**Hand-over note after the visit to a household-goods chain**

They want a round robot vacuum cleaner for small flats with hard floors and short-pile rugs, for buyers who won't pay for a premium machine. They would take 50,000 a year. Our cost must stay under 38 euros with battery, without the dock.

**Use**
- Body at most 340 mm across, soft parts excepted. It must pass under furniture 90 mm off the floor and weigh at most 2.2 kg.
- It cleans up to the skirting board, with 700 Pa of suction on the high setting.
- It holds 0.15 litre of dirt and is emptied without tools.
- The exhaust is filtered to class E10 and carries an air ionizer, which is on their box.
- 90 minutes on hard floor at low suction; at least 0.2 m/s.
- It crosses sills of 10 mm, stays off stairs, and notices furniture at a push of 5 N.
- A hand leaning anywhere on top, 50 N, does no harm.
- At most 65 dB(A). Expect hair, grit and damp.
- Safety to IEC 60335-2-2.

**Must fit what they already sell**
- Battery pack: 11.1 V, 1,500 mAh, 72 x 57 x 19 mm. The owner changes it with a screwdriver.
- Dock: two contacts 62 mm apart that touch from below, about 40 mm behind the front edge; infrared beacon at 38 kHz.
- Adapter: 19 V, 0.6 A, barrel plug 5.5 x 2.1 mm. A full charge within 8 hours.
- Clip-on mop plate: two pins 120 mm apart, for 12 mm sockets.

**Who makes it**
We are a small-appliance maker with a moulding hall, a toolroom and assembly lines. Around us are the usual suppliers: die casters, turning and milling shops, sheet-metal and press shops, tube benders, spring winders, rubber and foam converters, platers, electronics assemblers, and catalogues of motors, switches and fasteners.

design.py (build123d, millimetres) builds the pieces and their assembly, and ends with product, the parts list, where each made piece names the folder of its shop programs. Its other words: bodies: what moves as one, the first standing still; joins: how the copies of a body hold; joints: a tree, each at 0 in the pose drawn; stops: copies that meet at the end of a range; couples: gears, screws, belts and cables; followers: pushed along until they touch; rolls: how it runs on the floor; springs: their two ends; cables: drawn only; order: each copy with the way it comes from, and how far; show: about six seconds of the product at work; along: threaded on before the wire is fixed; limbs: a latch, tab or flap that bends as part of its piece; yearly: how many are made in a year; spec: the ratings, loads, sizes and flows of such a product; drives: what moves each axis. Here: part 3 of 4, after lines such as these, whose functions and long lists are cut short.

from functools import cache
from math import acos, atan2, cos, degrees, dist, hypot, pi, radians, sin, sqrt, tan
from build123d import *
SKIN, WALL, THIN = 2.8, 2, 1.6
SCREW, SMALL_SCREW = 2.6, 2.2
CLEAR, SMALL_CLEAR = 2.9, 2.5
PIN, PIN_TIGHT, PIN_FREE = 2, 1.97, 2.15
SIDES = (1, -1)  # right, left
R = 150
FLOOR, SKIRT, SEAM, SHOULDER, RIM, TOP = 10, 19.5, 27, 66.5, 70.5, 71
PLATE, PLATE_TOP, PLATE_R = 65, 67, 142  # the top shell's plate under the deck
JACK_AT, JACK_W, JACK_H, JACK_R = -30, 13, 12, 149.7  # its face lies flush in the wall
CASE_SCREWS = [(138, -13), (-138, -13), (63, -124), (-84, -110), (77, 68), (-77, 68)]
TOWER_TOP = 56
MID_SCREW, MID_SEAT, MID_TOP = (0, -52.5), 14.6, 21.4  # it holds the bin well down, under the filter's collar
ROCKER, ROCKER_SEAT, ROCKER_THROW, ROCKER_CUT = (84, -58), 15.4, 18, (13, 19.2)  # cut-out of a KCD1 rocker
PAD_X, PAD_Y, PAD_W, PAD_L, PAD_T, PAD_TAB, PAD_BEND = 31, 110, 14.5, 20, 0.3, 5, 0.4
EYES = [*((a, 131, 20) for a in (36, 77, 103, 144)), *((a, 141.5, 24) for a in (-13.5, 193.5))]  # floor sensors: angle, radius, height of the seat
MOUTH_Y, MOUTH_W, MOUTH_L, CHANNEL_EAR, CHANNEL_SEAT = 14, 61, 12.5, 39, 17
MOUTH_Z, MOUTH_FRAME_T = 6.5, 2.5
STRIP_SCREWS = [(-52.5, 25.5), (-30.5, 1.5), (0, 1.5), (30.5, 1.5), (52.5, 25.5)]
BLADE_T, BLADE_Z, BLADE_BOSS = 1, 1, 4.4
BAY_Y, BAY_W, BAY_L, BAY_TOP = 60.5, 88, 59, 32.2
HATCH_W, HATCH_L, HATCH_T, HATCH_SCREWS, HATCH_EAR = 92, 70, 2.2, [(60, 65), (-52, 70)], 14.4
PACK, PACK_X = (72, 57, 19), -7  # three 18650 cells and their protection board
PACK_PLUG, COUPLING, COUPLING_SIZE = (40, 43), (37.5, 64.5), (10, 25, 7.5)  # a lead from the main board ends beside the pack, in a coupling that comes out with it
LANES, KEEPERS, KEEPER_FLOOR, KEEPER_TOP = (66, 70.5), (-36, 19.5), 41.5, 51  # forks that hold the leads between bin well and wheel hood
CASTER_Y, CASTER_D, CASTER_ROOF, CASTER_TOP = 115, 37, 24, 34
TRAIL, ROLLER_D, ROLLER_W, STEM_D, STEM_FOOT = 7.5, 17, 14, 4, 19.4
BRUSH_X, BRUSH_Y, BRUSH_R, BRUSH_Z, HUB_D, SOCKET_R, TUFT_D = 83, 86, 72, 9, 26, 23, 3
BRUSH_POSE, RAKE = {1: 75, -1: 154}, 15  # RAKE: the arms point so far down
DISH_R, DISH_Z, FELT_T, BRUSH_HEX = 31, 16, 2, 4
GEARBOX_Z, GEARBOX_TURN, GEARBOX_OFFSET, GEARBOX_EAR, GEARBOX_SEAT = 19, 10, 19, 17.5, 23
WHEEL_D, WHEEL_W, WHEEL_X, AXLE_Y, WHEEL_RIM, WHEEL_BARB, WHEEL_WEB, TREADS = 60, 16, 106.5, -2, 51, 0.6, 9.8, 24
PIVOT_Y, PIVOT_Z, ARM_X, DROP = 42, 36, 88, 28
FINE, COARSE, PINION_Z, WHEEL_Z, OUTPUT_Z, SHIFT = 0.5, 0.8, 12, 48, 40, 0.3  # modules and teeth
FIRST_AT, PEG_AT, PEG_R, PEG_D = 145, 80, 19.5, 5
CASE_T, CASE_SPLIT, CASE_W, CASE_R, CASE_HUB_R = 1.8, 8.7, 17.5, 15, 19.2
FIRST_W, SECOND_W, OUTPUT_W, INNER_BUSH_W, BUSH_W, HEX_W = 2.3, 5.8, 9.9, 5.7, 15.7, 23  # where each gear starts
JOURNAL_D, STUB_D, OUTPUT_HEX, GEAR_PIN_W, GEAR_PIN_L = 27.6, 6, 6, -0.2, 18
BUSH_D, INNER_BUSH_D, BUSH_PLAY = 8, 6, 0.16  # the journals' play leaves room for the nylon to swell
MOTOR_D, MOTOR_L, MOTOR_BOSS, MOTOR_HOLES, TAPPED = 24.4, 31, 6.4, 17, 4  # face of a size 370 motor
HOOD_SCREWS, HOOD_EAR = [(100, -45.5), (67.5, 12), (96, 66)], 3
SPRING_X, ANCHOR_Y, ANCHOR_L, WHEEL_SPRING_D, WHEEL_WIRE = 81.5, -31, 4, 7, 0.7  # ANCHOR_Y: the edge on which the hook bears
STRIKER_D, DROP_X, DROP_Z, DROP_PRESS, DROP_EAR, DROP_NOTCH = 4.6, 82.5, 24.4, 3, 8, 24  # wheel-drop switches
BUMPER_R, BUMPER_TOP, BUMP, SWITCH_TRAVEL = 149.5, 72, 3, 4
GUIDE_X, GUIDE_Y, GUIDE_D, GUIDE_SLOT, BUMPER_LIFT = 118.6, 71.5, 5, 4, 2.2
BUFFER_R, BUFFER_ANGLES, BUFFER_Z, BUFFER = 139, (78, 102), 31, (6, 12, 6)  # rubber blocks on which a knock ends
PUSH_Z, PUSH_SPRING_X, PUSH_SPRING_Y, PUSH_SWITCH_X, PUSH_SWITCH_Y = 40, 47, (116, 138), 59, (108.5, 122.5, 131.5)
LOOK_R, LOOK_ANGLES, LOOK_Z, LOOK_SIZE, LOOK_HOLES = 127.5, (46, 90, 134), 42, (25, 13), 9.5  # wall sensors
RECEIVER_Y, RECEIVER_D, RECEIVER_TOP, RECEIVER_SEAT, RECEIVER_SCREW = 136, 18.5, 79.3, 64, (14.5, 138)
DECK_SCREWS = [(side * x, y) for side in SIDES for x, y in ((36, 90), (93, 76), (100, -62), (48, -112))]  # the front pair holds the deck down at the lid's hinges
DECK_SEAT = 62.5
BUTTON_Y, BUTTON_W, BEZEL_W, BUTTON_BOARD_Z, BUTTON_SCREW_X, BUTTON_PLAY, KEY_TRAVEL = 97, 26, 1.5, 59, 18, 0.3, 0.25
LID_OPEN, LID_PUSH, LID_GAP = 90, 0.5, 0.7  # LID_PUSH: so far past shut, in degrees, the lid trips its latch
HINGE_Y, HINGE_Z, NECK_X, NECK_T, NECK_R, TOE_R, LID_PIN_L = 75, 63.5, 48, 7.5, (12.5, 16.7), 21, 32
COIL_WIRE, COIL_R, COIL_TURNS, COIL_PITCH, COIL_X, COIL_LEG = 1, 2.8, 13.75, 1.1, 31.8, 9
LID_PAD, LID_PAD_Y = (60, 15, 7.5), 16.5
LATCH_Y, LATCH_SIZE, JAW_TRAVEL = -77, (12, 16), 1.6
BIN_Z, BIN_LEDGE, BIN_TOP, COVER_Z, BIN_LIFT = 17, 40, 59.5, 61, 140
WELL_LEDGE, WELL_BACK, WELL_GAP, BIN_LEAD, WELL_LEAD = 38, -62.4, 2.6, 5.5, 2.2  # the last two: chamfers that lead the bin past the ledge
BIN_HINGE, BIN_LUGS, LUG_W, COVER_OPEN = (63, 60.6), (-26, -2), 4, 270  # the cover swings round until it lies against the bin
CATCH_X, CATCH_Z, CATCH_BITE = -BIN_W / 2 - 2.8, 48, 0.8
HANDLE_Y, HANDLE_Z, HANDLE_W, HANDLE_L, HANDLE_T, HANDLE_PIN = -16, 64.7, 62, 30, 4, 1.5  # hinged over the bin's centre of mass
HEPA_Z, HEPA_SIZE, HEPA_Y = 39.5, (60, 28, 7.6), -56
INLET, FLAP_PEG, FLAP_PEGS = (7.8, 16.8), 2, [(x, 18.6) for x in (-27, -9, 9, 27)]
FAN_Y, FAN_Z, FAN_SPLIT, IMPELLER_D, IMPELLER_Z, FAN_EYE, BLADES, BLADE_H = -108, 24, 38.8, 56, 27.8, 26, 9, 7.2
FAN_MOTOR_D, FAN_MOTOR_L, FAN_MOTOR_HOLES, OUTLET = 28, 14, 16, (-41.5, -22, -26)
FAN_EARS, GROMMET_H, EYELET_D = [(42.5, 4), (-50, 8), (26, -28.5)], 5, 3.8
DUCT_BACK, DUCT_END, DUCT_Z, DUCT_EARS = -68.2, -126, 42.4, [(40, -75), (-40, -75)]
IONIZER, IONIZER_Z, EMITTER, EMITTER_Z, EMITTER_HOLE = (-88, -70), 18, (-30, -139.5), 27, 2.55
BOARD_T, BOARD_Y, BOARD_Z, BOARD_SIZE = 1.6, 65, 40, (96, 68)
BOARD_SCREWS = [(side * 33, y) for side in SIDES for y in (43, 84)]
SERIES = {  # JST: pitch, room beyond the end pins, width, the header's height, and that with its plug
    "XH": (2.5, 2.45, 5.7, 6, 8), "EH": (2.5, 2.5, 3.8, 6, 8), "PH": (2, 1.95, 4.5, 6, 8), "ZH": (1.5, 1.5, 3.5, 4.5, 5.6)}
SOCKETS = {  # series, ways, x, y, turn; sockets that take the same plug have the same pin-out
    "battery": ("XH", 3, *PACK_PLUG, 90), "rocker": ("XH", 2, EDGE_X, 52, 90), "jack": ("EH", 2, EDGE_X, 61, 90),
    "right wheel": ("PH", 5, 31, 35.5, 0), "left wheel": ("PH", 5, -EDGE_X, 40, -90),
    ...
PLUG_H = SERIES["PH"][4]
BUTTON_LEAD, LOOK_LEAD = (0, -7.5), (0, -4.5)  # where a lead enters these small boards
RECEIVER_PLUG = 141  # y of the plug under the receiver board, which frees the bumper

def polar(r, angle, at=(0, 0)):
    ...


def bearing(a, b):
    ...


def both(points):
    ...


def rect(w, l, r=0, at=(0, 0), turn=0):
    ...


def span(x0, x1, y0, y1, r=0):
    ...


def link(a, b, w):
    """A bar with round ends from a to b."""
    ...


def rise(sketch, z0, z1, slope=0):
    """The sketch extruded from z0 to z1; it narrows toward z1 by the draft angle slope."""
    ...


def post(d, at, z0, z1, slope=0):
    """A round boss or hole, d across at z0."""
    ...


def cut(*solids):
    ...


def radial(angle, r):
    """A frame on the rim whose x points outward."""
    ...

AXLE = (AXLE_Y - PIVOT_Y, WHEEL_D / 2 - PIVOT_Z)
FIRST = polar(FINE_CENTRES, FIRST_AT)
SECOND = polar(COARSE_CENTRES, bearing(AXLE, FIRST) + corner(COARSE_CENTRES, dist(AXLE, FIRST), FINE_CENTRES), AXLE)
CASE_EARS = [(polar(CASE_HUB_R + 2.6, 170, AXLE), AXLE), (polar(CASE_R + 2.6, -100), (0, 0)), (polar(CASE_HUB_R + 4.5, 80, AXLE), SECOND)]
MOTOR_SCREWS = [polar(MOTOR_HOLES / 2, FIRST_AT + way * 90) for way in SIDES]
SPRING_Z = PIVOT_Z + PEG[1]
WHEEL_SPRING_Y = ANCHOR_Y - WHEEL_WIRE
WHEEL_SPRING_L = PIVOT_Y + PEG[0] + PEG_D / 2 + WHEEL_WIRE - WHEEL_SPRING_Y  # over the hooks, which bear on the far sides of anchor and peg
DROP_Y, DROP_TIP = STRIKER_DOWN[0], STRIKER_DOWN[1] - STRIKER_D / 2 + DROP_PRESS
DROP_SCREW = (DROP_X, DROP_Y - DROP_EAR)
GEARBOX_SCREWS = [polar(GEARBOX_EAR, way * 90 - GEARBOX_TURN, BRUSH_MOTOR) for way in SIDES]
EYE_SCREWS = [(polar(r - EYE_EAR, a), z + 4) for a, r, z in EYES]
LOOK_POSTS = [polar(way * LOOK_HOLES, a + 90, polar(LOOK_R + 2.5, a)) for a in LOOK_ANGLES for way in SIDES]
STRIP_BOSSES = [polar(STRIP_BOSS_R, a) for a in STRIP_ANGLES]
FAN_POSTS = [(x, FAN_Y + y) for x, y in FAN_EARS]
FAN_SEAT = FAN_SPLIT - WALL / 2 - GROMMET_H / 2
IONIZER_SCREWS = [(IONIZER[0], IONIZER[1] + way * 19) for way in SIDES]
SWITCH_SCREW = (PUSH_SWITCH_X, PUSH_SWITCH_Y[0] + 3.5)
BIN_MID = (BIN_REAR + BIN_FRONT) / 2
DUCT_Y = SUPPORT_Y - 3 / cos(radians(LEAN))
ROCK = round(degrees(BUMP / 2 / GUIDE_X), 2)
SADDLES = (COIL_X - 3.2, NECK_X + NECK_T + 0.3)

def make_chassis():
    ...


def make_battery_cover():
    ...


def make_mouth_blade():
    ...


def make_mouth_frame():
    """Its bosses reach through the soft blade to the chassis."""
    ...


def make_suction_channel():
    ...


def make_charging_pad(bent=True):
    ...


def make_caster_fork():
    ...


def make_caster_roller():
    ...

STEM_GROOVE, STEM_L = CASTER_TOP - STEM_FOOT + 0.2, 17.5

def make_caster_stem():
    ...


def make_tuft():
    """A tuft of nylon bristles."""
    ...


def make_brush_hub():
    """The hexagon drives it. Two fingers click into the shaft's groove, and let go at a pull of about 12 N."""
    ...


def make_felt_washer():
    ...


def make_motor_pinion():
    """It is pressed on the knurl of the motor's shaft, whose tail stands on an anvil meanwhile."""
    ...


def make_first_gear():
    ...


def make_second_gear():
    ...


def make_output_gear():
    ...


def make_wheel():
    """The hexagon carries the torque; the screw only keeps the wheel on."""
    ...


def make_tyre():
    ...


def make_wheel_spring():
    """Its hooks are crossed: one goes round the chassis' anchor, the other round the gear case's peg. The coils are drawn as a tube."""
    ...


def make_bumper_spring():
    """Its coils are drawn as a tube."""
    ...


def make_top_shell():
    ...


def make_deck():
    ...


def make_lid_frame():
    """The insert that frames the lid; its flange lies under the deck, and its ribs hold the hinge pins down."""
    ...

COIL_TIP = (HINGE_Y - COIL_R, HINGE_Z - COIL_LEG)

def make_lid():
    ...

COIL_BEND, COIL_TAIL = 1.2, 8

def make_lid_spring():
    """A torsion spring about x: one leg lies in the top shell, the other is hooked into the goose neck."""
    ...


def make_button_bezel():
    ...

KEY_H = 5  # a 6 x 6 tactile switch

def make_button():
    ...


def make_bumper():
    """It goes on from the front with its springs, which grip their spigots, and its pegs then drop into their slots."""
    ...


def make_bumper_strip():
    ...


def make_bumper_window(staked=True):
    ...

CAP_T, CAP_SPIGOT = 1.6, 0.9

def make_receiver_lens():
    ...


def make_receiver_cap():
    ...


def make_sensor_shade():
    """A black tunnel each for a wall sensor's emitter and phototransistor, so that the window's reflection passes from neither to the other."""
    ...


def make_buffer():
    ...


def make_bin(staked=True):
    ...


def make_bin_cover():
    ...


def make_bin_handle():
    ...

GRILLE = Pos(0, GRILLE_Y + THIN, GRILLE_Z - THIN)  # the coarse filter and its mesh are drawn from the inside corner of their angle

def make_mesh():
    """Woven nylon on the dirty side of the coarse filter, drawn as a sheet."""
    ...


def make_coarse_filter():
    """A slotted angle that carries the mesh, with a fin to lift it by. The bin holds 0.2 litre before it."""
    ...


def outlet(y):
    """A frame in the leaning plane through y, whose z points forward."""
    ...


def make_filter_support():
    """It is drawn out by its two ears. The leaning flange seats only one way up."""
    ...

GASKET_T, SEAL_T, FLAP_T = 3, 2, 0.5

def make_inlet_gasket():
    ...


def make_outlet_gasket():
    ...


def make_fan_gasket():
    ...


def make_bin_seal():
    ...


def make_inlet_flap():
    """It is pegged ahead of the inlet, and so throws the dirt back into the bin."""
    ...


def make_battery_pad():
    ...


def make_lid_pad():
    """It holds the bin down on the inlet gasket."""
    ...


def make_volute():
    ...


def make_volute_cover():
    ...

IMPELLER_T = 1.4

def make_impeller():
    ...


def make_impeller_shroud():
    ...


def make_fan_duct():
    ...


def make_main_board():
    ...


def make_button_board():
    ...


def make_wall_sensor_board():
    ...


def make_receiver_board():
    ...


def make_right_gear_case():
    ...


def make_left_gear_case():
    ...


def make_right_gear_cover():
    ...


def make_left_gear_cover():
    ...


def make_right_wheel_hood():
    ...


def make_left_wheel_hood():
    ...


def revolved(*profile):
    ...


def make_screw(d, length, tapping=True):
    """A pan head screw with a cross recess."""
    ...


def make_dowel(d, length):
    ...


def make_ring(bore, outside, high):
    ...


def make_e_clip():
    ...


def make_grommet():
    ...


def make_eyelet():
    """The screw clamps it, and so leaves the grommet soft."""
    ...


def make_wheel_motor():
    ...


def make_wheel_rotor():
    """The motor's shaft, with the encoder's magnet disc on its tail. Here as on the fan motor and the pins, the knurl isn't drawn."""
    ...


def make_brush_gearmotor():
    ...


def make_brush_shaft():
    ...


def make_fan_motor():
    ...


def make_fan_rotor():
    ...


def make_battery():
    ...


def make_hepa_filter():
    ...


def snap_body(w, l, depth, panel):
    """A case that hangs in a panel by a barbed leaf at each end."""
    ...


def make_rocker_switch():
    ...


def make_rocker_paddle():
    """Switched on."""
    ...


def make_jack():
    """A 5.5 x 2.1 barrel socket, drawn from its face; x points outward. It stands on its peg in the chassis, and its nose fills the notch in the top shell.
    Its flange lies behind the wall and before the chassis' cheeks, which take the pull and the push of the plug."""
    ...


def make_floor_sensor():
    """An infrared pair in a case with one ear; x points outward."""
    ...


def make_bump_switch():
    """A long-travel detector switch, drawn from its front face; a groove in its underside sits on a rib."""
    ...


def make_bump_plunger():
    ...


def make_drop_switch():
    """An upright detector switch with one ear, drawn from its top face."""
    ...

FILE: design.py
def make_drop_plunger():
    tip = DROP_TIP - DROP_Z
    return revolved((0, -3.5), (2, -3.5), (2, -1), (1.5, -1), (1.5, tip - 0.4), (1.1, tip), (0, tip))


def make_battery_coupling():
    """A JST SM plug and socket with their thumb latch, drawn as one."""
    w, l, h = COUPLING_SIZE
    with BuildPart() as coupling:
        extrude(rect(w, l), h - 2.5)
        extrude(rect(4, 13), h)
    return coupling.part


def make_latch():
    """A push-push latch, drawn from the face of its panel."""
    with BuildPart() as latch:
        add([*(Rot(0, 0, 90) * s for s in snap_body(*LATCH_SIZE[::-1], 7.5, WALL)), rise(rect(LATCH_SIZE[0] + 3, LATCH_SIZE[1] + 2, 1), 0, 1)])
        cut(rise(span(-2, 2, -1, 4.4), 2, -5.9), rise(span(-2.6, 2.6, -6.4, 0.7), -0.95, -2.8))
    return latch.part


def make_latch_jaw():
    with BuildPart() as jaw:
        add(rise(span(-2.5, 2.5, JAW_TRAVEL - 6.4, 0.7), -1, -2.75))
    return jaw.part


def make_key_switch():
    with BuildPart() as switch:
        extrude(rect(6, 6), 3.6)
        cut(post(4.6, (0, 0), 1.6 - KEY_TRAVEL, 2.6), post(3.6, (0, 0), 2, 4))
    return switch.part


def make_key_plunger():
    return revolved((0, 1.6), (2.2, 1.6), (2.2, 2.6), (1.75, 2.6), (1.75, KEY_H), (0, KEY_H))


def make_ionizer():
    with BuildPart() as module:
        add([rise(rect(20, 30, 2), 0, 16), rise(link((0, -19), (0, 19), 7), 3, 5)])
        cut(*(post(CLEAR, (0, way * 19), 0, 9) for way in SIDES))
    return module.part


def make_emitter():
    return revolved((0, -5), (1.25, -5), (1.25, 0), (2, 0), (2, 5), (0.8, 5), (1.5, 11), (0, 11))


@cache
def make_connector(series, ways):
    """A JST header and its keyed plug, drawn as one."""
    pitch, end, l, header, mated = SERIES[series]
    w = pitch * (ways - 1) + 2 * end
    with BuildPart() as connector:
        extrude(rect(w, l), header)
        extrude(rect(w - 1.2, l - 1.4), mated)
        cut(rise(span(1.8 - w / 2, w / 2 - 1.8, l / 2 - 0.7, l), 2, header))
    return connector.part


# Places

OVER = Rot(180, 0, 0)
FORWARD, REARWARD, RIGHTWARD = Rot(-90, 0, 0), Rot(90, 0, 0), Rot(0, 90, 0)  # where a piece's z then points


def on_arm(side, at, w, turn=0):
    pivot = Plane((side * ARM_X, PIVOT_Y, PIVOT_Z), x_dir=(0, 1, 0), z_dir=(side, 0, 0))
    return Location(pivot) * Pos(at[0], side * at[1], w) * Rot(0, 0, side * turn)


def arm_point(side, at, w):
    return [side * (ARM_X + w), PIVOT_Y + at[0], PIVOT_Z + at[1]]


def meshing(turn, a, b, teeth_a, teeth_b):
    """How the gear at b is turned, if the one at a is turned by turn."""
    return bearing(a, b) + 180 + 180 / teeth_b - (turn - bearing(a, b)) * teeth_a / teeth_b


OUTPUT_TURN = 0
SECOND_TURN = meshing(OUTPUT_TURN, AXLE, SECOND, OUTPUT_Z, PINION_Z)
FIRST_TURN = meshing(SECOND_TURN, SECOND, FIRST, WHEEL_Z, PINION_Z)
PINION_TURN = meshing(FIRST_TURN, FIRST, (0, 0), WHEEL_Z, PINION_Z)
FAN = Pos(0, FAN_Y)
BOARD_TOP = BOARD_Z + BOARD_T


def on_brush(side, z):
    return Pos(side * BRUSH_X, BRUSH_Y, z) * Rot(0, 0, BRUSH_POSE[side])


def sockets(series, ways):
    return [Pos(x, y, BOARD_TOP) * Rot(0, 0, turn) * make_connector(series, ways) for s, n, x, y, turn in SOCKETS.values() if (s, n) == (series, ways)]


def screws(points, z, d, length, way=Rot(0, 0, 0)):
    return [Pos(*at, z) * way * make_screw(d, length) for at in points]


if __name__ == "__main__":
    wheel_motor, wheel_rotor, bush, inner_bush = make_wheel_motor(), make_wheel_rotor(), make_ring(BUSH_D, 11, 6), make_ring(INNER_BUSH_D, 8, 4)
    gearmotor, brush_shaft, floor_sensor = make_brush_gearmotor(), make_brush_shaft(), make_floor_sensor()

    bump_switch, bump_plunger, grommet, eyelet = make_bump_switch(), make_bump_plunger(), make_grommet(), make_eyelet()
    drop_switch, drop_plunger = make_drop_switch(), make_drop_plunger()
    assembly = Compound(children=[
        Pos() * make_chassis(),  # Chassis-1
        Pos() * make_top_shell(),  # Top shell-1
        *screws(CASE_SCREWS, TOWER_TOP - WALL, SCREW, 10, OVER),  # Case screw
        *screws([MID_SCREW], MID_SEAT - WALL, SCREW, 8, OVER),  # Middle screw
        Pos() * make_deck(),  # Deck-1
        *screws(DECK_SCREWS, DECK_SEAT - WALL, SMALL_SCREW, 8, OVER),  # Deck screw
        Pos() * make_lid_frame(),  # Lid frame-1
        Pos() * make_lid(),  # Lid-1
        Pos(0, LID_PAD_Y, TOP - SKIN - LID_PAD[2]) * make_lid_pad(),  # Lid pad-1
        *[Pos(s * (sum(SADDLES) / 2 + 0.8) - LID_PIN_L / 2, HINGE_Y, HINGE_Z) * RIGHTWARD * make_dowel(PIN, LID_PIN_L) for s in SIDES],  # Lid pin
        Pos(COIL_X, HINGE_Y, HINGE_Z) * make_lid_spring(),  # Lid spring-1
        Pos(0, LATCH_Y - 2, PLATE) * make_latch(),  # Latch-1
        Pos(0, LATCH_Y - 2, PLATE) * make_latch_jaw(),  # Latch jaw-1
        Pos(0, BUTTON_Y, PLATE_TOP) * make_button_bezel(),  # Button bezel-1
        Pos(0, BUTTON_Y, PLATE_TOP) * make_button(),  # Button-1
        Pos(0, BUTTON_Y, BUTTON_BOARD_Z - BOARD_T) * make_button_board(),  # Button board-1
        Pos(0, BUTTON_Y, BUTTON_BOARD_Z) * make_key_switch(),  # Key switch-1
        Pos(0, BUTTON_Y, BUTTON_BOARD_Z) * make_key_plunger(),  # Key plunger-1
        *screws(both([(BUTTON_SCREW_X, BUTTON_Y)]), BUTTON_BOARD_Z - BOARD_T, SMALL_SCREW, 6.5, OVER),  # Button board screw

        Pos() * make_bumper(),  # Bumper-1
        Pos() * make_bumper_window(),  # Bumper window-1
        Pos() * make_bumper_strip(),  # Bumper strip-1
        *screws(STRIP_BOSSES, SEAM - 2.4, SMALL_SCREW, 8, OVER),  # Strip screw
        Pos(0, RECEIVER_Y) * make_receiver_lens(),  # Receiver lens-1
        Pos(0, RECEIVER_Y, RECEIVER_TOP - CAP_T) * make_receiver_cap(),  # Receiver cap-1
        Pos(0, RECEIVER_SCREW[1], RECEIVER_SEAT - BOARD_T) * make_receiver_board(),  # Receiver board-1
        *screws(both([RECEIVER_SCREW]), RECEIVER_SEAT - BOARD_T, SMALL_SCREW, 6.5, OVER),  # Receiver screw
        *[Pos(s * PUSH_SPRING_X, PUSH_SPRING_Y[0], PUSH_Z) * FORWARD * make_bumper_spring() for s in SIDES],  # Bumper spring
        *[Pos(s * PUSH_SWITCH_X, PUSH_SWITCH_Y[1], PUSH_Z) * bump_switch for s in SIDES],  # Bump switch
        *[Pos(s * PUSH_SWITCH_X, PUSH_SWITCH_Y[1], PUSH_Z) * bump_plunger for s in SIDES],  # Bump plunger
        *screws(both([SWITCH_SCREW]), PUSH_Z + 3, SMALL_SCREW, 13),  # Switch screw
        *[radial(a, LOOK_R) * Pos(0, 0, LOOK_Z) * Rot(0, 0, -90) * make_wall_sensor_board() for a in LOOK_ANGLES],  # Wall sensor board
        *[radial(a, LOOK_R) * Pos(0, 0, LOOK_Z + BOARD_T) * Rot(0, 0, -90) * make_sensor_shade() for a in LOOK_ANGLES],  # Sensor shade
        *screws(LOOK_POSTS, LOOK_Z + BOARD_T + THIN, SMALL_SCREW, 8),  # Wall sensor screw
        *[radial(a, BUFFER_R) * Pos(0, 0, BUFFER_Z) * RIGHTWARD * make_buffer() for a in BUFFER_ANGLES],  # Buffer
        *[radial(a, r) * Pos(0, 0, z) * floor_sensor for a, r, z in EYES],  # Floor sensor
        *[Pos(*at, z + THIN) * make_screw(SMALL_SCREW, 6.5) for at, z in EYE_SCREWS],  # Floor sensor screw

        on_arm(1, (0, 0), 0) * make_right_gear_case(),  # Right gear case-1
        on_arm(-1, (0, 0), 0) * make_left_gear_case(),  # Left gear case-1
        on_arm(1, (0, 0), 0) * make_right_gear_cover(),  # Right gear cover-1
        on_arm(-1, (0, 0), 0) * make_left_gear_cover(),  # Left gear cover-1
        *[on_arm(s, at, CASE_SPLIT - WALL) * OVER * make_screw(SMALL_SCREW, 8) for s in SIDES for at, _ in CASE_EARS],  # Gear case screw
        *[on_arm(s, (0, 0), 0, FIRST_AT - 90) * wheel_motor for s in SIDES],  # Wheel motor
        *[on_arm(s, (0, 0), 0) * wheel_rotor for s in SIDES],  # Wheel rotor
        *[on_arm(s, at, CASE_T) * make_screw(3, 5, False) for s in SIDES for at in MOTOR_SCREWS],  # Wheel motor screw
        *[on_arm(s, (0, 0), FIRST_W - 0.2, PINION_TURN) * make_motor_pinion() for s in SIDES],  # Motor pinion
        *[on_arm(s, at, GEAR_PIN_W) * make_dowel(PIN, GEAR_PIN_L) for s in SIDES for at in (FIRST, SECOND)],  # Gear pin
        *[on_arm(s, FIRST, FIRST_W, FIRST_TURN) * make_first_gear() for s in SIDES],  # First gear
        *[on_arm(s, SECOND, SECOND_W, SECOND_TURN) * make_second_gear() for s in SIDES],  # Second gear
        *[on_arm(s, AXLE, OUTPUT_W, OUTPUT_TURN) * make_output_gear() for s in SIDES],  # Output gear
        *[on_arm(s, AXLE, BUSH_W) * bush for s in SIDES],  # Bush
        *[on_arm(s, AXLE, INNER_BUSH_W) * inner_bush for s in SIDES],  # Inner bush
        *[on_arm(s, AXLE, WHEEL_X - ARM_X, OUTPUT_TURN) * make_wheel() for s in SIDES],  # Wheel
        *[on_arm(s, AXLE, WHEEL_X - ARM_X) * make_tyre() for s in SIDES],  # Tyre
        *[on_arm(s, AXLE, WHEEL_X + WHEEL_WEB + WALL - ARM_X) * make_screw(SCREW, 8) for s in SIDES],  # Wheel screw
        *[Pos(s * SPRING_X, WHEEL_SPRING_Y, SPRING_Z) * FORWARD * make_wheel_spring() for s in SIDES],  # Wheel spring
        *[Pos(s * DROP_X, DROP_Y, DROP_Z) * drop_switch for s in SIDES],  # Drop switch
        *[Pos(s * DROP_X, DROP_Y, DROP_Z) * drop_plunger for s in SIDES],  # Drop plunger
        *screws(both([DROP_SCREW]), DROP_Z - 2.4, SMALL_SCREW, 6.5),  # Drop switch screw
        Pos() * make_right_wheel_hood(),  # Right wheel hood-1
        Pos() * make_left_wheel_hood(),  # Left wheel hood-1
        *screws(both(HOOD_SCREWS), PIVOT_Z + HOOD_EAR, SCREW, 10),  # Hood screw

        Pos(0, CASTER_Y) * make_caster_fork(),  # Caster fork-1
        Pos(0, CASTER_Y, STEM_FOOT) * make_caster_stem(),  # Caster stem-1
        Pos(0, CASTER_Y, STEM_FOOT + STEM_GROOVE) * make_e_clip(),  # Caster clip-1
        Pos(0, CASTER_Y - TRAIL, ROLLER_D / 2) * RIGHTWARD * make_caster_roller(),  # Caster roller-1
        Pos(-10, CASTER_Y - TRAIL, ROLLER_D / 2) * RIGHTWARD * make_dowel(PIN, 20),  # Caster axle-1

        *[Pos(s * BRUSH_X, BRUSH_Y, GEARBOX_Z) * Rot(0, 0, 90 + s * (90 - GEARBOX_TURN)) * gearmotor for s in SIDES],  # Brush gearmotor
        *[on_brush(s, GEARBOX_Z) * brush_shaft for s in SIDES],  # Brush shaft
        *screws(both(GEARBOX_SCREWS), GEARBOX_SEAT + WALL, SCREW, 8),  # Gearmotor screw
        *[on_brush(s, DISH_Z - FELT_T) * make_felt_washer() for s in SIDES],  # Felt washer
        *[on_brush(s, BRUSH_Z) * make_brush_hub() for s in SIDES],  # Brush hub
        *[on_brush(s, BRUSH_Z) * Rot(0, 0, a) * make_tuft() for s in SIDES for a in (0, 120, 240)],  # Bristle tuft

        Pos(0, 0, FLOOR) * make_mouth_blade(),  # Mouth blade-1
        Pos(0, 0, FLOOR - BLADE_T) * make_mouth_frame(),  # Mouth frame-1
        *screws(STRIP_SCREWS, FLOOR - BLADE_T - MOUTH_FRAME_T, SMALL_SCREW, 8, OVER),  # Mouth screw
        Pos(0, MOUTH_Y) * make_suction_channel(),  # Suction channel-1
        *screws(both([(CHANNEL_EAR, MOUTH_Y)]), CHANNEL_SEAT + WALL, SMALL_SCREW, 6.5),  # Channel screw
        Pos(0, MOUTH_Y, WELL_LEDGE) * make_inlet_gasket(),  # Inlet gasket-1
        Pos() * make_bin(),  # Bin-1
        Pos(0, 0, BIN_LEDGE + THIN) * make_inlet_flap(),  # Inlet flap-1
        GRILLE * make_coarse_filter(),  # Coarse filter-1
        GRILLE * make_mesh(),  # Filter mesh-1
        Pos(0, HEPA_Y + HEPA_SIZE[2], HEPA_Z) * REARWARD * make_hepa_filter(),  # HEPA filter-1
        Pos() * make_filter_support(),  # Filter support-1
        Pos() * make_bin_cover(),  # Bin cover-1
        Pos(0, 0, COVER_Z - SEAL_T) * make_bin_seal(),  # Bin seal-1
        Pos(BIN_HINGE[0], BIN_LUGS[0], BIN_HINGE[1]) * FORWARD * make_dowel(PIN, 28),  # Bin pin-1
        Pos(0, 0, HANDLE_Z) * make_bin_handle(),  # Bin handle-1
        *[Pos(s * (HANDLE_W / 2 - 0.5) - 4, HANDLE_Y, HANDLE_Z) * RIGHTWARD * make_dowel(HANDLE_PIN, 8) for s in SIDES],  # Handle pin

        Pos() * make_fan_duct(),  # Fan duct-1
        outlet(DUCT_Y) * make_outlet_gasket(),  # Outlet gasket-1
        *screws(DUCT_EARS, DUCT_Z + 2.2, SCREW, 8),  # Duct screw
        FAN * Pos(0, 0, FAN_SPLIT + THIN) * make_fan_gasket(),  # Fan gasket-1
        FAN * make_volute(),  # Volute-1
        FAN * Pos(0, 0, FAN_SPLIT) * make_volute_cover(),  # Volute cover-1
        FAN * Pos(0, 0, FAN_Z) * make_fan_motor(),  # Fan motor-1
        FAN * Pos(0, 0, FAN_Z) * make_fan_rotor(),  # Fan rotor-1
        *[FAN * Pos(s * FAN_MOTOR_HOLES / 2, 0, FAN_Z + THIN) * make_screw(2, 4, False) for s in SIDES],  # Fan motor screw
        FAN * Pos(0, 0, IMPELLER_Z) * make_impeller(),  # Impeller-1
        FAN * Pos(0, 0, IMPELLER_Z + IMPELLER_T + BLADE_H) * make_impeller_shroud(),  # Impeller shroud-1
        *[Pos(*at, FAN_SEAT) * grommet for at in FAN_POSTS],  # Grommet
        *[Pos(*at, FAN_SEAT) * eyelet for at in FAN_POSTS],  # Eyelet
        *screws(FAN_POSTS, FAN_SEAT + GROMMET_H + 0.5, SCREW, 13),  # Fan screw
        Pos(*IONIZER, IONIZER_Z) * make_ionizer(),  # Ionizer-1
        *screws(IONIZER_SCREWS, IONIZER_Z + 5, SCREW, 8),  # Ionizer screw
        Pos(*EMITTER, EMITTER_Z) * make_emitter(),  # Ion emitter-1

        Pos(PACK_X, BAY_Y, FLOOR + HATCH_T) * make_battery(),  # Battery-1
        Pos(*COUPLING, FLOOR + HATCH_T) * make_battery_coupling(),  # Battery coupling-1
        Pos(PACK_X, BAY_Y, BAY_TOP - 1.5) * make_battery_pad(),  # Battery pad-1
        Pos(0, 0, FLOOR) * make_battery_cover(),  # Battery cover-1
        *screws(HATCH_SCREWS, FLOOR + 2.6, SCREW, 8, OVER),  # Battery cover screw
        *[Pos(s * PAD_X, PAD_Y, FLOOR) * make_charging_pad() for s in SIDES],  # Charging pad
        Pos(*ROCKER, ROCKER_SEAT) * OVER * make_rocker_switch(),  # Rocker switch-1
        Pos(*ROCKER, ROCKER_SEAT) * OVER * make_rocker_paddle(),  # Rocker paddle-1
        radial(JACK_AT, JACK_R) * Pos(0, 0, SEAM) * make_jack(),  # Jack-1
        Pos(0, BOARD_Y, BOARD_Z) * make_main_board(),  # Main board-1
        *screws(BOARD_SCREWS, BOARD_TOP, SCREW, 8),  # Main board screw
        Pos(*PACK_PLUG, BOARD_Z) * Rot(0, 0, SOCKETS["battery"][4]) * OVER * make_connector("XH", 3),  # Battery connector-1
        *sockets("XH", 2),  # Rocker connector
        *sockets("PH", 2),  # Connector 2-way
        *[*sockets("PH", 3), Pos(0, RECEIVER_PLUG, RECEIVER_SEAT - BOARD_T) * OVER * make_connector("PH", 3)],  # Connector 3-way
        *sockets("PH", 4),  # Connector 4-way
        *sockets("PH", 5),  # Connector 5-way
        *sockets("EH", 2),  # Charge connector
        *sockets("ZH", 2),  # Switch connector
        *sockets("ZH", 3),  # Receiver connector
        *sockets("ZH", 5),  # Button connector
    ])


# The product

def made(names, material, finish, **more):
    return {name: {"folder": name.lower().replace(" ", "_"), "material": material, "finish": finish, **more} for name in names}


def standard(names, size):
    return {name: {"bought": size} for name in names}


def unit(name, finish, material, grams, **more):
    return {"bought": name, "finish": finish, "material": material, "grams": grams, **more}


def tapped(d, pitch, apart):
    return [{"male": False, "d": d, "pitch": pitch, "from": [s * apart / 2, 0, 0], "to": [s * apart / 2, 0, -TAPPED]} for s in SIDES]


def copies(name, count, first=1):
    return [f"{name}-{k}" for k in range(first, first + count)]


def put(names, way=None, travel=40, **more):
    return {"put": [names] if isinstance(names, str) else names, **({"from": way, "travel": travel} if way else {}), **more}


def group(name, *steps):
    return {"group": name, "steps": list(steps)}


def hinge(name, on, moves, at, axis, **more):
    return {"name": name, "type": "hinge", "on": on, "moves": moves, "at": list(at), "axis": axis, **more}


def slide(name, on, moves, at, axis, **more):
    return {**hinge(name, on, moves, at, axis, **more), "type": "slide"}


UP, DOWN, AHEAD, BACK, RIGHT, LEFT = [0, 0, 1], [0, 0, -1], [0, 1, 0], [0, -1, 0], [1, 0, 0], [-1, 0, 0]
HANDS = [(1, 1, "right", "Right"), (-1, 2, "left", "Left")]
BLACK, GLOSS = "#161618 plastic", "#0c0c0e plastic"
WHEEL_MOTOR = "DC motor 370, 12 V 1.5 W 5000 rpm, with knurled shaft and Hall encoder"
FAN_MOTOR = "brushless fan motor 11.1 V 7 W 13000 rpm, with knurled shaft and driver"
BRUSH_UNIT, BUMP_UNIT = "geared DC motor 12 V 1 W 160 rpm", "detector switch 30 V 0.1 A, trips at 1.5 of 4 mm travel, spring return"
DROP_UNIT = "upright detector switch 30 V 0.1 A, trips at 1.5 of 4 mm travel, spring return"
LATCH_UNIT, KEY_UNIT, ROCKER_UNIT = "push-push latch with spring", "tactile switch 6 x 6 x 5, 12 V 50 mA", "rocker switch KCD1, 24 V 6 A"
CONNECTORS = {("XH", 3): "Battery connector", ("XH", 2): "Rocker connector", **{("PH", n): f"Connector {n}-way" for n in (2, 3, 4, 5)},
              ("EH", 2): "Charge connector", ("ZH", 2): "Switch connector", ("ZH", 3): "Receiver connector", ("ZH", 5): "Button connector"}
PLUGS = [copy for kind, name in CONNECTORS.items() for copy in copies(name, sum(s[:2] == kind for s in SOCKETS.values()))]
BUMPER_PLUG = "Connector 3-way-10"

pieces = {
    **made(["Chassis", "Battery cover", "Mouth frame", "Bumper strip", "Right gear case", "Left gear case", "Right gear cover", "Left gear cover",
            "Right wheel hood", "Left wheel hood", "Wheel", "Fan duct", "Volute", "Volute cover", "Filter support", "Sensor shade"], "ABS", BLACK),
    **made(["Top shell", "Deck", "Lid", "Bumper", "Receiver cap"], "ABS", GLOSS),
    **made(["Lid frame"], "ABS", "#0a38b4 plastic"),
    **made(["Button bezel"], "ABS", "#c4c6cc paint"),
    **made(["Button"], "PC", "#dcdcea plastic"),
    **made(["Bumper window"], "PC", "#1a161c plastic", set=True),
    **made(["Receiver lens"], "PC", "clear"),
    **made(["Bin"], "ABS", "clear", set=True),
    **made(["Bin cover"], "ABS", "clear"),
    **made(["Suction channel", "Bin handle"], "ABS", "grey plastic"),
    **made(["Impeller", "Impeller shroud"], "ABS", "white plastic"),
    **made(["Coarse filter"], "PP", "dark grey plastic"),
    **made(["Brush hub"], "PP", BLACK),
    **made(["First gear", "Output gear"], "PA6", "#e8e0c8 plastic"),
    **made(["Second gear", "Motor pinion"], "acetal (POM)", "white plastic"),
    **made(["Caster fork"], "acetal (POM)", BLACK),
    **made(["Caster roller"], "PA6", "dark grey plastic"),
    **made(["Tyre", "Mouth blade"], "TPE", "black rubber"),
    **made(["Caster stem"], "cold-heading steel C10C", "zinc steel"),
    **made(["Charging pad"], "brass C260", "nickel", set=True),
    **made(["Wheel spring", "Bumper spring"], "stainless steel 304", "stainless steel"),
    **made(["Lid spring"], "spring steel", "steel", flexible=True),
    **made(["Inlet gasket", "Outlet gasket", "Fan gasket", "Bin seal", "Lid pad", "Battery pad"], "foam", "dark grey foam"),
    **made(["Inlet flap"], "rubber EPDM", "grey rubber"),
    **made(["Buffer"], "rubber EPDM", "black rubber"),
    **made(["Felt washer"], "felt", "dark grey felt"),
    **made(["Main board", "Button board"], "FR4", "green plastic"),
    **made(["Wall sensor board", "Receiver board"], "FR4", BLACK),
    **standard(["Case screw", "Hood screw"], "TAPPING 2.6x10"),
    **standard(["Fan screw"], "TAPPING 2.6x13"),
    **standard(["Middle screw", "Wheel screw", "Gearmotor screw", "Duct screw", "Ionizer screw", "Battery cover screw", "Main board screw"], "TAPPING 2.6x8"),
    **standard(["Deck screw", "Strip screw", "Gear case screw", "Mouth screw", "Wall sensor screw"], "TAPPING 2.2x8"),
    **standard(["Button board screw", "Receiver screw", "Drop switch screw", "Floor sensor screw", "Channel screw"], "TAPPING 2.2x6.5"),
    **standard(["Switch screw"], "TAPPING 2.2x13"),
    **standard(["Wheel motor screw"], "ISO7045 M3x5"),  # this and the next carry a locking patch
    **standard(["Fan motor screw"], "ISO7045 M2x4"),
    **standard(["Caster clip"], "DIN6799 3.2"),
    **standard(["Gear pin"], "ISO2338 2x18"),
    **{name: unit(f"pin {d} x {length} with one knurled end", "steel", "steel", round(0.0062 * d * d * length, 1))
       for name, d, length in (("Lid pin", PIN, LID_PIN_L), ("Caster axle", PIN, 20), ("Bin pin", PIN, 28), ("Handle pin", HANDLE_PIN, 8))},
    "Bush": unit("oil-filled sintered bush 8 x 11 x 6", "bronze", "sintered bronze", 1.8),
    "Inner bush": unit("oil-filled sintered bush 6 x 8 x 4", "bronze", "sintered bronze", 0.6),
    "Grommet": unit("damping grommet 5.6 x 2, bore 3.8", "black rubber", "rubber EPDM", 0.3),
    "Eyelet": unit("flanged eyelet 2.7 x 3.8 x 5.5", "brass", "brass", 0.35),
    "Wheel motor": unit(WHEEL_MOTOR, "zinc steel", "steel", 58, threads=tapped(3, 0.5, MOTOR_HOLES)),
    "Wheel rotor": unit(WHEEL_MOTOR, "steel", "steel", 2.5),
    "Fan motor": unit(FAN_MOTOR, "zinc steel", "steel", 42, threads=tapped(2, 0.4, FAN_MOTOR_HOLES)),
    "Fan rotor": unit(FAN_MOTOR, "steel", "steel", 0.5),
    "Brush gearmotor": unit(BRUSH_UNIT, "light grey plastic", "steel", 58),
    "Brush shaft": unit(BRUSH_UNIT, "steel", "steel", 2.5),
    "Bristle tuft": unit("nylon bristle tuft 3 x 57", "#2a2622 plastic", "PA6", 0.3, flexible=True),
    "Battery": unit("Li-ion battery pack 11.1 V 1500 mAh, 3 cells 18650, with protection board and thermistor", "#2a6fd0 plastic", "PVC", 150),
    "HEPA filter": unit("pleated HEPA filter 60 x 28 x 7.6, electret E10, 20 Pa at 5.3 cm/s", "white paper", "paper", 4),
    "Filter mesh": unit("woven nylon filter mesh, 0.2 mm openings, 100 x 92", "light grey fabric", "PA6", 0.6, flexible=True),
    "Battery coupling": unit("JST SM 3-pin wire-to-wire connector, 3 A", BLACK, "PA6", 1.5),
    "Rocker switch": unit(ROCKER_UNIT, BLACK, "PA6", 3.4),
    "Rocker paddle": unit(ROCKER_UNIT, BLACK, "PA6", 0.6),
    "Jack": unit("DC jack 5.5 x 2.1, slide-in, 24 V 2 A", BLACK, "PA6", 3),
    "Floor sensor": unit("infrared floor sensor 3.3 V 20 mA", "#2a1418 plastic", "PC", 3),
    "Bump switch": unit(BUMP_UNIT, BLACK, "PA6", 1.5),
    "Bump plunger": unit(BUMP_UNIT, "white plastic", "acetal (POM)", 0.2),
    "Drop switch": unit(DROP_UNIT, BLACK, "PA6", 1.2),
    "Drop plunger": unit(DROP_UNIT, "white plastic", "acetal (POM)", 0.2),
    "Latch": unit(LATCH_UNIT, BLACK, "acetal (POM)", 1.5),
    "Latch jaw": unit(LATCH_UNIT, "grey plastic", "acetal (POM)", 0.2),
    "Key switch": unit(KEY_UNIT, "steel", "steel", 0.25),
    "Key plunger": unit(KEY_UNIT, BLACK, "PA6", 0.05),
    "Ionizer": unit("potted ionizer module 12 V 0.5 W", BLACK, "ABS", 18),
    "Ion emitter": unit("carbon-fibre ion emitter", BLACK, "PA6", 0.5),
    **{name: unit(f"JST {series} {ways}-pin header with plug", "white plastic", "PA6", 0.15 * ways) for (series, ways), name in CONNECTORS.items()},
}

bodies = {
    "frame": [],
    "bumper": ["Bumper-1", "Bumper window-1", "Bumper strip-1", *copies("Strip screw", 5), "Receiver lens-1", "Receiver cap-1", "Receiver board-1", BUMPER_PLUG,
               *copies("Receiver screw", 2)],
    "caster": ["Caster fork-1", "Caster stem-1", "Caster clip-1", "Caster axle-1"],
    "roller": ["Caster roller-1"],
    "impeller": ["Fan rotor-1", "Impeller-1", "Impeller shroud-1"],
    "lid": ["Lid-1", "Lid pad-1", *copies("Lid pin", 2)],
    "jaw": ["Latch jaw-1"],
    "button": ["Button-1"],
    "key": ["Key plunger-1"],
    "rocker": ["Rocker paddle-1"],
    "bin": ["Bin-1", "Inlet flap-1", "Coarse filter-1", "Filter mesh-1", "HEPA filter-1", "Filter support-1", "Bin pin-1"],
    "bin cover": ["Bin cover-1", "Bin seal-1"],
    "handle": ["Bin handle-1", *copies("Handle pin", 2)]}

joins = [
    *([pin, "Lid-1", "press"] for pin in copies("Lid pin", 2)), ["Latch-1", "Top shell-1", "snap"], ["Key switch-1", "Button board-1", "solder"],
    ["Bumper window-1", "Bumper-1", "stake"], ["Receiver cap-1", "Receiver lens-1", "glue"], [BUMPER_PLUG, "Receiver board-1", "solder"],
    ["Caster stem-1", "Caster fork-1", "press"], ["Caster axle-1", "Caster fork-1", "press"],
    ["Inlet gasket-1", "Top shell-1", "glue"], ["Outlet gasket-1", "Fan duct-1", "glue"], ["Fan gasket-1", "Volute cover-1", "glue"], ["Battery pad-1", "Chassis-1", "glue"],
    ["Lid pad-1", "Lid-1", "glue"], *([block, "Chassis-1", "glue"] for block in copies("Buffer", 2)),
    ["Filter mesh-1", "Coarse filter-1", "overmould"], ["Battery coupling-1", "Battery cover-1", "rests"],
    ["Filter support-1", "Bin-1", "press"], ["Bin-1", "Inlet flap-1", "stake"], ["Bin pin-1", "Bin-1", "press"], ["Bin seal-1", "Bin cover-1", "glue"],
    ["Coarse filter-1", "Bin-1", "rests"], *([pin, "Bin handle-1", "press"] for pin in copies("Handle pin", 2)),
    ["Volute cover-1", "Volute-1", "weld"], ["Impeller shroud-1", "Impeller-1", "weld"],  # ultrasonic; the ridges that melt aren't drawn
    ["Impeller-1", "Fan rotor-1", "press"], ["Ion emitter-1", "Chassis-1", "glue"], ["Rocker switch-1", "Chassis-1", "snap"],
    *([pad, "Chassis-1", "stake"] for pad in copies("Charging pad", 2)),  # their tabs are bent over
    *([plug, "Main board-1", "solder"] for plug in PLUGS)]

joints = [
    {**slide("bumper", "frame", "bumper", (0, GUIDE_Y, PUSH_Z), BACK), "type": "turn-slide", "about": UP,  # a knock on one side rocks it, as far as the other peg's slot allows
     "range": {"slide": [0, BUMP], "turn": [-ROCK, ROCK]}, "after": {"bumper.slide": BUMP / 2}},
    hinge("caster", "frame", "caster", (0, CASTER_Y, CASTER_ROOF), UP),
    hinge("roller", "caster", "roller", (0, CASTER_Y - TRAIL, ROLLER_D / 2), RIGHT),
    hinge("fan", "frame", "impeller", (0, FAN_Y, IMPELLER_Z), UP),
    slide("button", "frame", "button", (0, BUTTON_Y, TOP), DOWN, range=[-BUTTON_PLAY, KEY_TRAVEL], holds_by=["Key plunger-1", "Key switch-1"]),
    slide("key", "frame", "key", (0, BUTTON_Y, BUTTON_BOARD_Z + KEY_H), DOWN, range=[0, KEY_TRAVEL]),
    hinge("rocker", "frame", "rocker", (*ROCKER, ROCKER_SEAT), LEFT, range=[0, ROCKER_THROW], holds_by=["Rocker paddle-1", "Rocker switch-1"]),
    slide("latch", "frame", "jaw", (0, LATCH_Y - 3, PLATE - 2), BACK, range=[0, JAW_TRAVEL], holds_by=["Latch jaw-1", "Latch-1"]),
    hinge("lid", "frame", "lid", (0, HINGE_Y, HINGE_Z), LEFT, range=[-LID_PUSH, LID_OPEN], after={"latch": JAW_TRAVEL}, holds_by=["Latch jaw-1", "Lid-1"]),
    slide("bin", "frame", "bin", (0, BIN_MID, BIN_Z), UP, range=[0, BIN_LIFT], comes_out=True, lifts_off=True, after={"latch": JAW_TRAVEL, "lid": LID_OPEN}),
    hinge("bin cover", "bin", "bin cover", (BIN_HINGE[0], BIN_MID, BIN_HINGE[1]), AHEAD, range=[0, COVER_OPEN], holds_by=["catch", "Bin-1"],
          after={"latch": JAW_TRAVEL, "lid": LID_OPEN, "bin": BIN_LIFT, "catch": 5.5}),
    hinge("handle", "bin cover", "handle", (0, HANDLE_Y, HANDLE_Z), LEFT, range=[0, 90], after={"latch": JAW_TRAVEL, "lid": LID_OPEN})]

limbs = [
    {"name": "catch", "of": "Bin cover-1", "box": [[CATCH_X - 2, BIN_MID - 9, CATCH_Z - 3], [CATCH_X + 1, BIN_MID + 9, COVER_Z - 1]],
     "at": [CATCH_X - 0.8, BIN_MID, COVER_Z - 1], "axis": AHEAD, "range": [0, 5.5]},
    {"name": "flap", "of": "Inlet flap-1", "box": [[-MOUTH_W, 0, -1], [MOUTH_W, INLET[1] - 0.5, 1]], "at": [0, INLET[1] - 0.5, BIN_LEDGE + THIN + FLAP_T], "axis": LEFT, "range": [0, 60]}]

stops = [
    {"joint": "bumper.slide", "at": 0, "between": ["Bumper-1", "Top shell-1"]}, {"joint": "bumper.slide", "at": BUMP, "between": ["Bumper-1", "Buffer-1"]},
    {"joint": "button", "at": -BUTTON_PLAY, "between": ["Button-1", "Button bezel-1"]}, {"joint": "button", "at": KEY_TRAVEL, "between": ["Button-1", "Key plunger-1"]},
    {"joint": "lid", "at": -LID_PUSH, "between": ["Lid-1", "Latch-1"]}, {"joint": "lid", "at": LID_OPEN, "between": ["Lid-1", "Top shell-1"]},
    {"joint": "bin", "at": 0, "between": ["Bin-1", "Top shell-1"]},
    {"joint": "bin cover", "at": COVER_OPEN, "between": ["Bin cover-1", "Bin-1"]}, {"joint": "handle", "at": 0, "between": ["Bin handle-1", "Bin cover-1"]},
    {"joint": "handle", "at": 90, "between": ["Bin handle-1", "Bin cover-1"]}]

springs = [{"copy": "Lid spring-1", "from": ["frame", [COIL_X, HINGE_Y - COIL_TAIL, HINGE_Z - COIL_R]], "to": ["lid", [COIL_X + COIL_TURNS * COIL_PITCH + 4, *COIL_TIP]]}]
drives = [{"joint": "fan", "by": ["Fan motor-1", "Fan rotor-1"], "rated": 0.004, "peak": 0.008, "speed": 13000 * 6, "brake": False}]
followers = [{"joint": "key", "between": ["Key plunger-1", "Button-1"], "toward": -1}]
couples, modules = [], []

for s, k, hand, Hand in HANDS:
    case, cover, out, inward = f"{Hand} gear case-1", f"{Hand} gear cover-1", [s, 0, 0], [-s, 0, 0]
    one = lambda name: f"{name}-{k}"
    several = lambda name, count: copies(name, count, 1 + count * (k - 1))
    bodies.update({
        f"{hand} arm": [case, cover, one("Wheel motor"), one("Bush"), one("Inner bush"), *several("Gear case screw", 3), *several("Wheel motor screw", 2), *several("Gear pin", 2)],
        f"{hand} wheel": [one("Output gear"), one("Wheel"), one("Tyre"), one("Wheel screw")],
        f"{hand} second gear": [one("Second gear")], f"{hand} first gear": [one("First gear")], f"{hand} rotor": [one("Wheel rotor"), one("Motor pinion")],
        f"{hand} brush": [one("Brush shaft"), one("Brush hub"), *several("Bristle tuft", 3)], f"{hand} plunger": [one("Bump plunger")], f"{hand} drop plunger": [one("Drop plunger")]})
    joins += [
        [one("Motor pinion"), one("Wheel rotor"), "press"], *([pin, case, "press"] for pin in several("Gear pin", 2)), [one("Bush"), cover, "press"], [one("Inner bush"), case, "press"],
        [one("Tyre"), one("Wheel"), "press"],  # stretched over the rim and its barb
        [one("Brush hub"), one("Brush shaft"), "snap"],
        [one("Felt washer"), "Chassis-1", "glue"], *([tuft, one("Brush hub"), "overmould"] for tuft in several("Bristle tuft", 3))]
    joints += [
        # The spring presses the tyre down with 3.6 N; the 6.8 N of weight on the wheel hold the arm on its upper stop, up to 1.25 times the rated torque
        hinge(f"{hand} arm", "frame", f"{hand} arm", arm_point(s, (0, 0), 0), RIGHT, range=[0, DROP], lifted=True, holds_by="load"),
        hinge(f"{hand} wheel", f"{hand} arm", f"{hand} wheel", arm_point(s, AXLE, BUSH_W), LEFT),
        *(hinge(f"{hand} {name}", f"{hand} arm", f"{hand} {name}", arm_point(s, at, w), LEFT)
          for name, at, w in (("second gear", SECOND, SECOND_W), ("first gear", FIRST, FIRST_W), ("rotor", (0, 0), 0))),
        hinge(f"{hand} brush", "frame", f"{hand} brush", (s * BRUSH_X, BRUSH_Y, GEARBOX_Z), [0, 0, s]),
        slide(f"{hand} switch", "frame", f"{hand} plunger", (s * PUSH_SWITCH_X, PUSH_SWITCH_Y[1], PUSH_Z), BACK, range=[0, SWITCH_TRAVEL]),
        slide(f"{hand} drop switch", "frame", f"{hand} drop plunger", (s * DROP_X, DROP_Y, DROP_Z), DOWN, range=[0, SWITCH_TRAVEL])]
    stops += [{"joint": f"{hand} arm", "at": 0, "between": [case, f"{Hand} wheel hood-1"]}, {"joint": f"{hand} arm", "at": DROP, "between": [case, "Chassis-1"]}]
    couples += [
        {"follows": f"{hand} second gear", "drive": f"{hand} wheel", "ratio": -OUTPUT_Z / PINION_Z, "between": [one("Second gear"), one("Output gear")]},
        {"follows": f"{hand} first gear", "drive": f"{hand} second gear", "ratio": -WHEEL_Z / PINION_Z, "between": [one("First gear"), one("Second gear")]},
        {"follows": f"{hand} rotor", "drive": f"{hand} first gear", "ratio": -WHEEL_Z / PINION_Z, "between": [one("Motor pinion"), one("First gear")]}]
    followers += [{"joint": f"{hand} switch", "between": [one("Bump plunger"), "Bumper-1"], "toward": -1},
                  {"joint": f"{hand} drop switch", "between": [one("Drop plunger"), case], "toward": -1}]
    springs += [
        {"copy": one("Wheel spring"), "from": ["frame", [s * SPRING_X, WHEEL_SPRING_Y, SPRING_Z]], "to": [f"{hand} arm", [s * SPRING_X, WHEEL_SPRING_Y + WHEEL_SPRING_L, SPRING_Z]]},
        {"copy": one("Bumper spring"), "from": ["frame", [s * PUSH_SPRING_X, PUSH_SPRING_Y[0], PUSH_Z]], "to": ["bumper", [s * PUSH_SPRING_X, PUSH_SPRING_Y[1], PUSH_Z]]}]
    drives += [
        {"joint": f"{hand} wheel", "by": [one("Wheel motor"), one("Wheel rotor")], "rated": 0.08, "peak": 0.3, "speed": 520, "brake": False},
        {"joint": f"{hand} brush", "by": [one("Brush gearmotor"), one("Brush shaft")], "rated": 0.03, "peak": 0.08, "speed": 890, "brake": False}]
    modules += [
        group(f"{hand} cover", put(cover), put(one("Bush"), inward)),
        group(f"{hand} tyre", put(one("Wheel")), put(one("Tyre"), inward)),
        group(f"{hand} module", put(case), put(one("Inner bush"), out), put([one("Wheel motor"), one("Wheel rotor")], inward), put(several("Wheel motor screw", 2), out), put(one("Motor pinion"), out),
              put(several("Gear pin", 2), out), put(one("First gear"), out), put(one("Second gear"), out), put(one("Output gear"), out), put(f"@{hand} cover", out),
              put(several("Gear case screw", 3), inward), put(f"@{hand} tyre", out), put(one("Wheel screw"), out)),
        put([one("Drop switch"), one("Drop plunger")], UP, 60), put(one("Drop switch screw"), UP, 60),
        put(f"@{hand} module", UP, 80),
        put([one("Brush gearmotor"), one("Brush shaft")], UP, 70),
        put([one("Bump switch"), one("Bump plunger")], UP)]

order = [
    put("Chassis-1"), put(copies("Charging pad", 2), DOWN), put(["Rocker switch-1", "Rocker paddle-1"], DOWN), put("Battery pad-1", DOWN),
    put(copies("Floor sensor", 6), UP, 60), put(copies("Floor sensor screw", 6), UP, 60), put(copies("Buffer", 2), AHEAD), put("Jack-1", UP),
    group("caster", put("Caster fork-1"), put("Caster stem-1", DOWN), put("Caster roller-1", DOWN), put("Caster axle-1", RIGHT)),
    put("@caster", DOWN), put("Caster clip-1", LEFT, 10),
    *modules,
    put(copies("Wheel spring", 2), UP), put(["Right wheel hood-1", "Left wheel hood-1"], UP), put(copies("Hood screw", 6), UP),
    put(copies("Gearmotor screw", 4), UP, 60), put(copies("Switch screw", 2), UP),
    put("Suction channel-1", UP, 60), put(copies("Channel screw", 2), UP, 60),
    group("impeller", put("Impeller-1"), put("Impeller shroud-1", UP)),
    group("fan", put("Volute-1"), put(["Fan motor-1", "Fan rotor-1"], DOWN), put(copies("Fan motor screw", 2), UP), put("@impeller", UP), put("Volute cover-1", UP),
          put(copies("Grommet", 3), UP), put("Fan gasket-1", UP)),
    put("@fan", UP, 60), put(copies("Eyelet", 3), UP), put(copies("Fan screw", 3), UP),
    group("duct", put("Fan duct-1"), put("Outlet gasket-1", AHEAD)), put("@duct", UP, 60), put(copies("Duct screw", 2), UP),
    put(["Ionizer-1", "Ion emitter-1"], UP, 60), put(copies("Ionizer screw", 2), UP, 60),
    put(copies("Wall sensor board", 3), UP), put(copies("Sensor shade", 3), UP), put(copies("Wall sensor screw", 6), UP),
    group("main board", put("Main board-1"), put("Battery connector-1", DOWN), put(PLUGS[1:], UP)), put("@main board", UP), put(copies("Main board screw", 4), UP),
    group("cover", put("Bin cover-1"), put("Bin seal-1", DOWN), put("Bin handle-1", UP), put("Handle pin-1", RIGHT), put("Handle pin-2", LEFT)),
    group("filter", put("Filter support-1"), put("HEPA filter-1", AHEAD)),
    group("coarse filter", put("Filter mesh-1"), put("Coarse filter-1", UP)),
    group("bin", put("Bin-1"), put("Inlet flap-1", UP), put("@coarse filter", UP, 50), put("@filter", BACK), put("@cover", UP), put("Bin pin-1", AHEAD)),
    group("lid", put("Lid-1"), put("Lid pad-1", DOWN), put("Lid spring-1", LEFT, 15), put("Lid pin-1", RIGHT), put("Lid pin-2", LEFT)),
    group("key", put("Button board-1"), put(["Key switch-1", "Key plunger-1"], UP)),
    group("top", put("Top shell-1"), put("Inlet gasket-1", UP), put("@bin", UP, 60), put(["Latch-1", "Latch jaw-1"], UP),
          put("@lid", UP, aside={"Latch jaw-1": [0, -JAW_TRAVEL, 0]}), put("Lid frame-1", UP), put("Button bezel-1", UP),
          put("Deck-1", UP), put(copies("Deck screw", 8), DOWN, 60), put("Button-1", DOWN, 60), put("@key", DOWN, 60), put(copies("Button board screw", 2), DOWN, 60)),
    put("@top", UP, 70), put([*copies("Case screw", 6), "Middle screw-1"], DOWN, 70),
    group("receiver", put("Receiver board-1"), put(BUMPER_PLUG, DOWN)),
    group("bumper", put("Bumper-1"), put("Bumper window-1", AHEAD, 160), put("Receiver lens-1", path=[[0, 0, -20], [0, -60, 0]]), put("Receiver cap-1", UP),
          put("@receiver", path=[[0, 0, -12], [0, -60, 0]]), put(copies("Receiver screw", 2), DOWN, 60), put(copies("Bumper spring", 2), BACK)),
    put("@bumper", path=[[0, 0, BUMPER_LIFT], [0, R + 10, 0]]),  # its lead is plugged in while it stands 50 off
    put("Bumper strip-1", DOWN), put(copies("Strip screw", 5), DOWN),
    put("Mouth blade-1", DOWN), put("Mouth frame-1", DOWN), put(copies("Mouth screw", 5), DOWN),
    put(["Battery-1", "Battery coupling-1"], DOWN), put("Battery cover-1", DOWN), put(copies("Battery cover screw", 2), DOWN),
    put(copies("Felt washer", 2), DOWN),
    *(step for _, k, hand, _ in HANDS for step in (group(f"{hand} brush", put(copies("Bristle tuft", 3, 3 * k - 2)), put(f"Brush hub-{k}", UP)), put(f"@{hand} brush", DOWN)))]


def lead(d, colours, *way):
    """A bundle of cores, one for each colour, through (x, y, z) on the frame or (body, x, y, z); a direction may follow a point."""
    spots, given, colours = [], {}, colours.split()
    for item in way:
        if isinstance(item, list):
            given[len(spots) - 1] = Vector(item).normalized()
        else:
            spots.append((item[0], Vector(item[1:])) if isinstance(item[0], str) else ("frame", Vector(item)))
    step = lambda k: (spots[k + 1][1] - spots[k][1]).normalized()
    radius = 0.53 * d / sin(pi / len(colours)) if colours[1:] else 0
    cores, side = [{"d": d, "finish": f"{colour} rubber", "through": []} for colour in colours], None
    for k, (body, at) in enumerate(spots):
        heading = given[k] if k in given else (step(max(k - 1, 0)) + step(min(k, len(spots) - 2))).normalized()
        side = heading.cross(step(k)) if side is None else side - heading * side.dot(heading)
        side = (side if side.length > 0.01 else Vector(RIGHT)).normalized()
        for n, core in enumerate(cores):
            u, v = polar(radius, 360 * n / len(cores))
            core["through"].append([body, [round(c, 2) for c in at + side * u + heading.cross(side) * v], [round(c, 2) for c in heading]])
    return cores


def from_plug(name, toward, r=5.5, beside=0):
    """Up out of a plug of the main board, and over toward an angle."""
    series, _, x, y, turn = SOCKETS[name]
    at = polar(beside, turn, (x, y))
    return (*at, BOARD_TOP + SERIES[series][4]), UP, (*polar(r, toward, at), BOARD_TOP + PLUG_H + r), [*polar(1, toward), 0]


def on_floor_sensor(k, lateral):
    a, r, z = EYES[k - 1]
    return (*polar(lateral, a + 90, polar(r - 3.5, a)), z + 8.5), [*polar(1, a), 0]


def in_lane(side, lane, z):
    """Back through the two forks on one side."""
    return [item for y in KEEPERS[::-1] for item in ((side * LANES[lane], y, z), BACK)]


def on_wall_sensor(k):
    return (*polar(LOOK_R + LOOK_LEAD[1], LOOK_ANGLES[k - 1]), LOOK_Z + BOARD_T), DOWN


PAIR, THREE, FOUR, FIVE = "red black", "red yellow black", "red black blue yellow", "red white yellow blue black"

# Rails. The pack gives 11.1 V (9 to 12.6), 3 A at most, through its protection board, a coupling, a 3 A fuse and the rocker.
# At low suction on hard floor it gives 8.6 W (fan 3, wheels 2.7, brushes 1.6, ionizer 0.5, controller 0.8), which lasts 95 minutes; at high suction on carpet 15 W, for 55.
# Pads and jack bring 19 V 0.6 A through a 1 A fuse to a charger chip, which by itself gives the pack 0.3 A up to 12.6 V and reads its thermistor.
# A step-down converter makes 3.3 V 0.4 A from the pack or from the 19 V, so a flat robot wakes on its dock.
# Wheel motors: an H-bridge each, limited to 0.4 A (the peak torque), with the Hall encoder on a timer input, by the five-way leads.
# Brush motors (0.1 A) and ionizer (0.04 A): a low-side MOSFET each, by two-way leads. Fan (0.6 A): its own driver, by supply, speed and tacho wires.
# Floor sensors, wall sensors and receiver: 3.3 V and one input each, by three-way leads. Bump switches, wheel-drop switches and key: inputs with pull-ups.
# There is no stop button and no brake: the key or a dropped wheel stops the drives, and the rocker cuts their supply.
# Leads that are soldered to a small board or a pad get a dab of hot-melt as relief, which isn't drawn
COUPLING_ENDS = [(COUPLING[0], COUPLING[1] + way * COUPLING_SIZE[1] / 2, FLOOR + HATCH_T + 2.5) for way in SIDES]
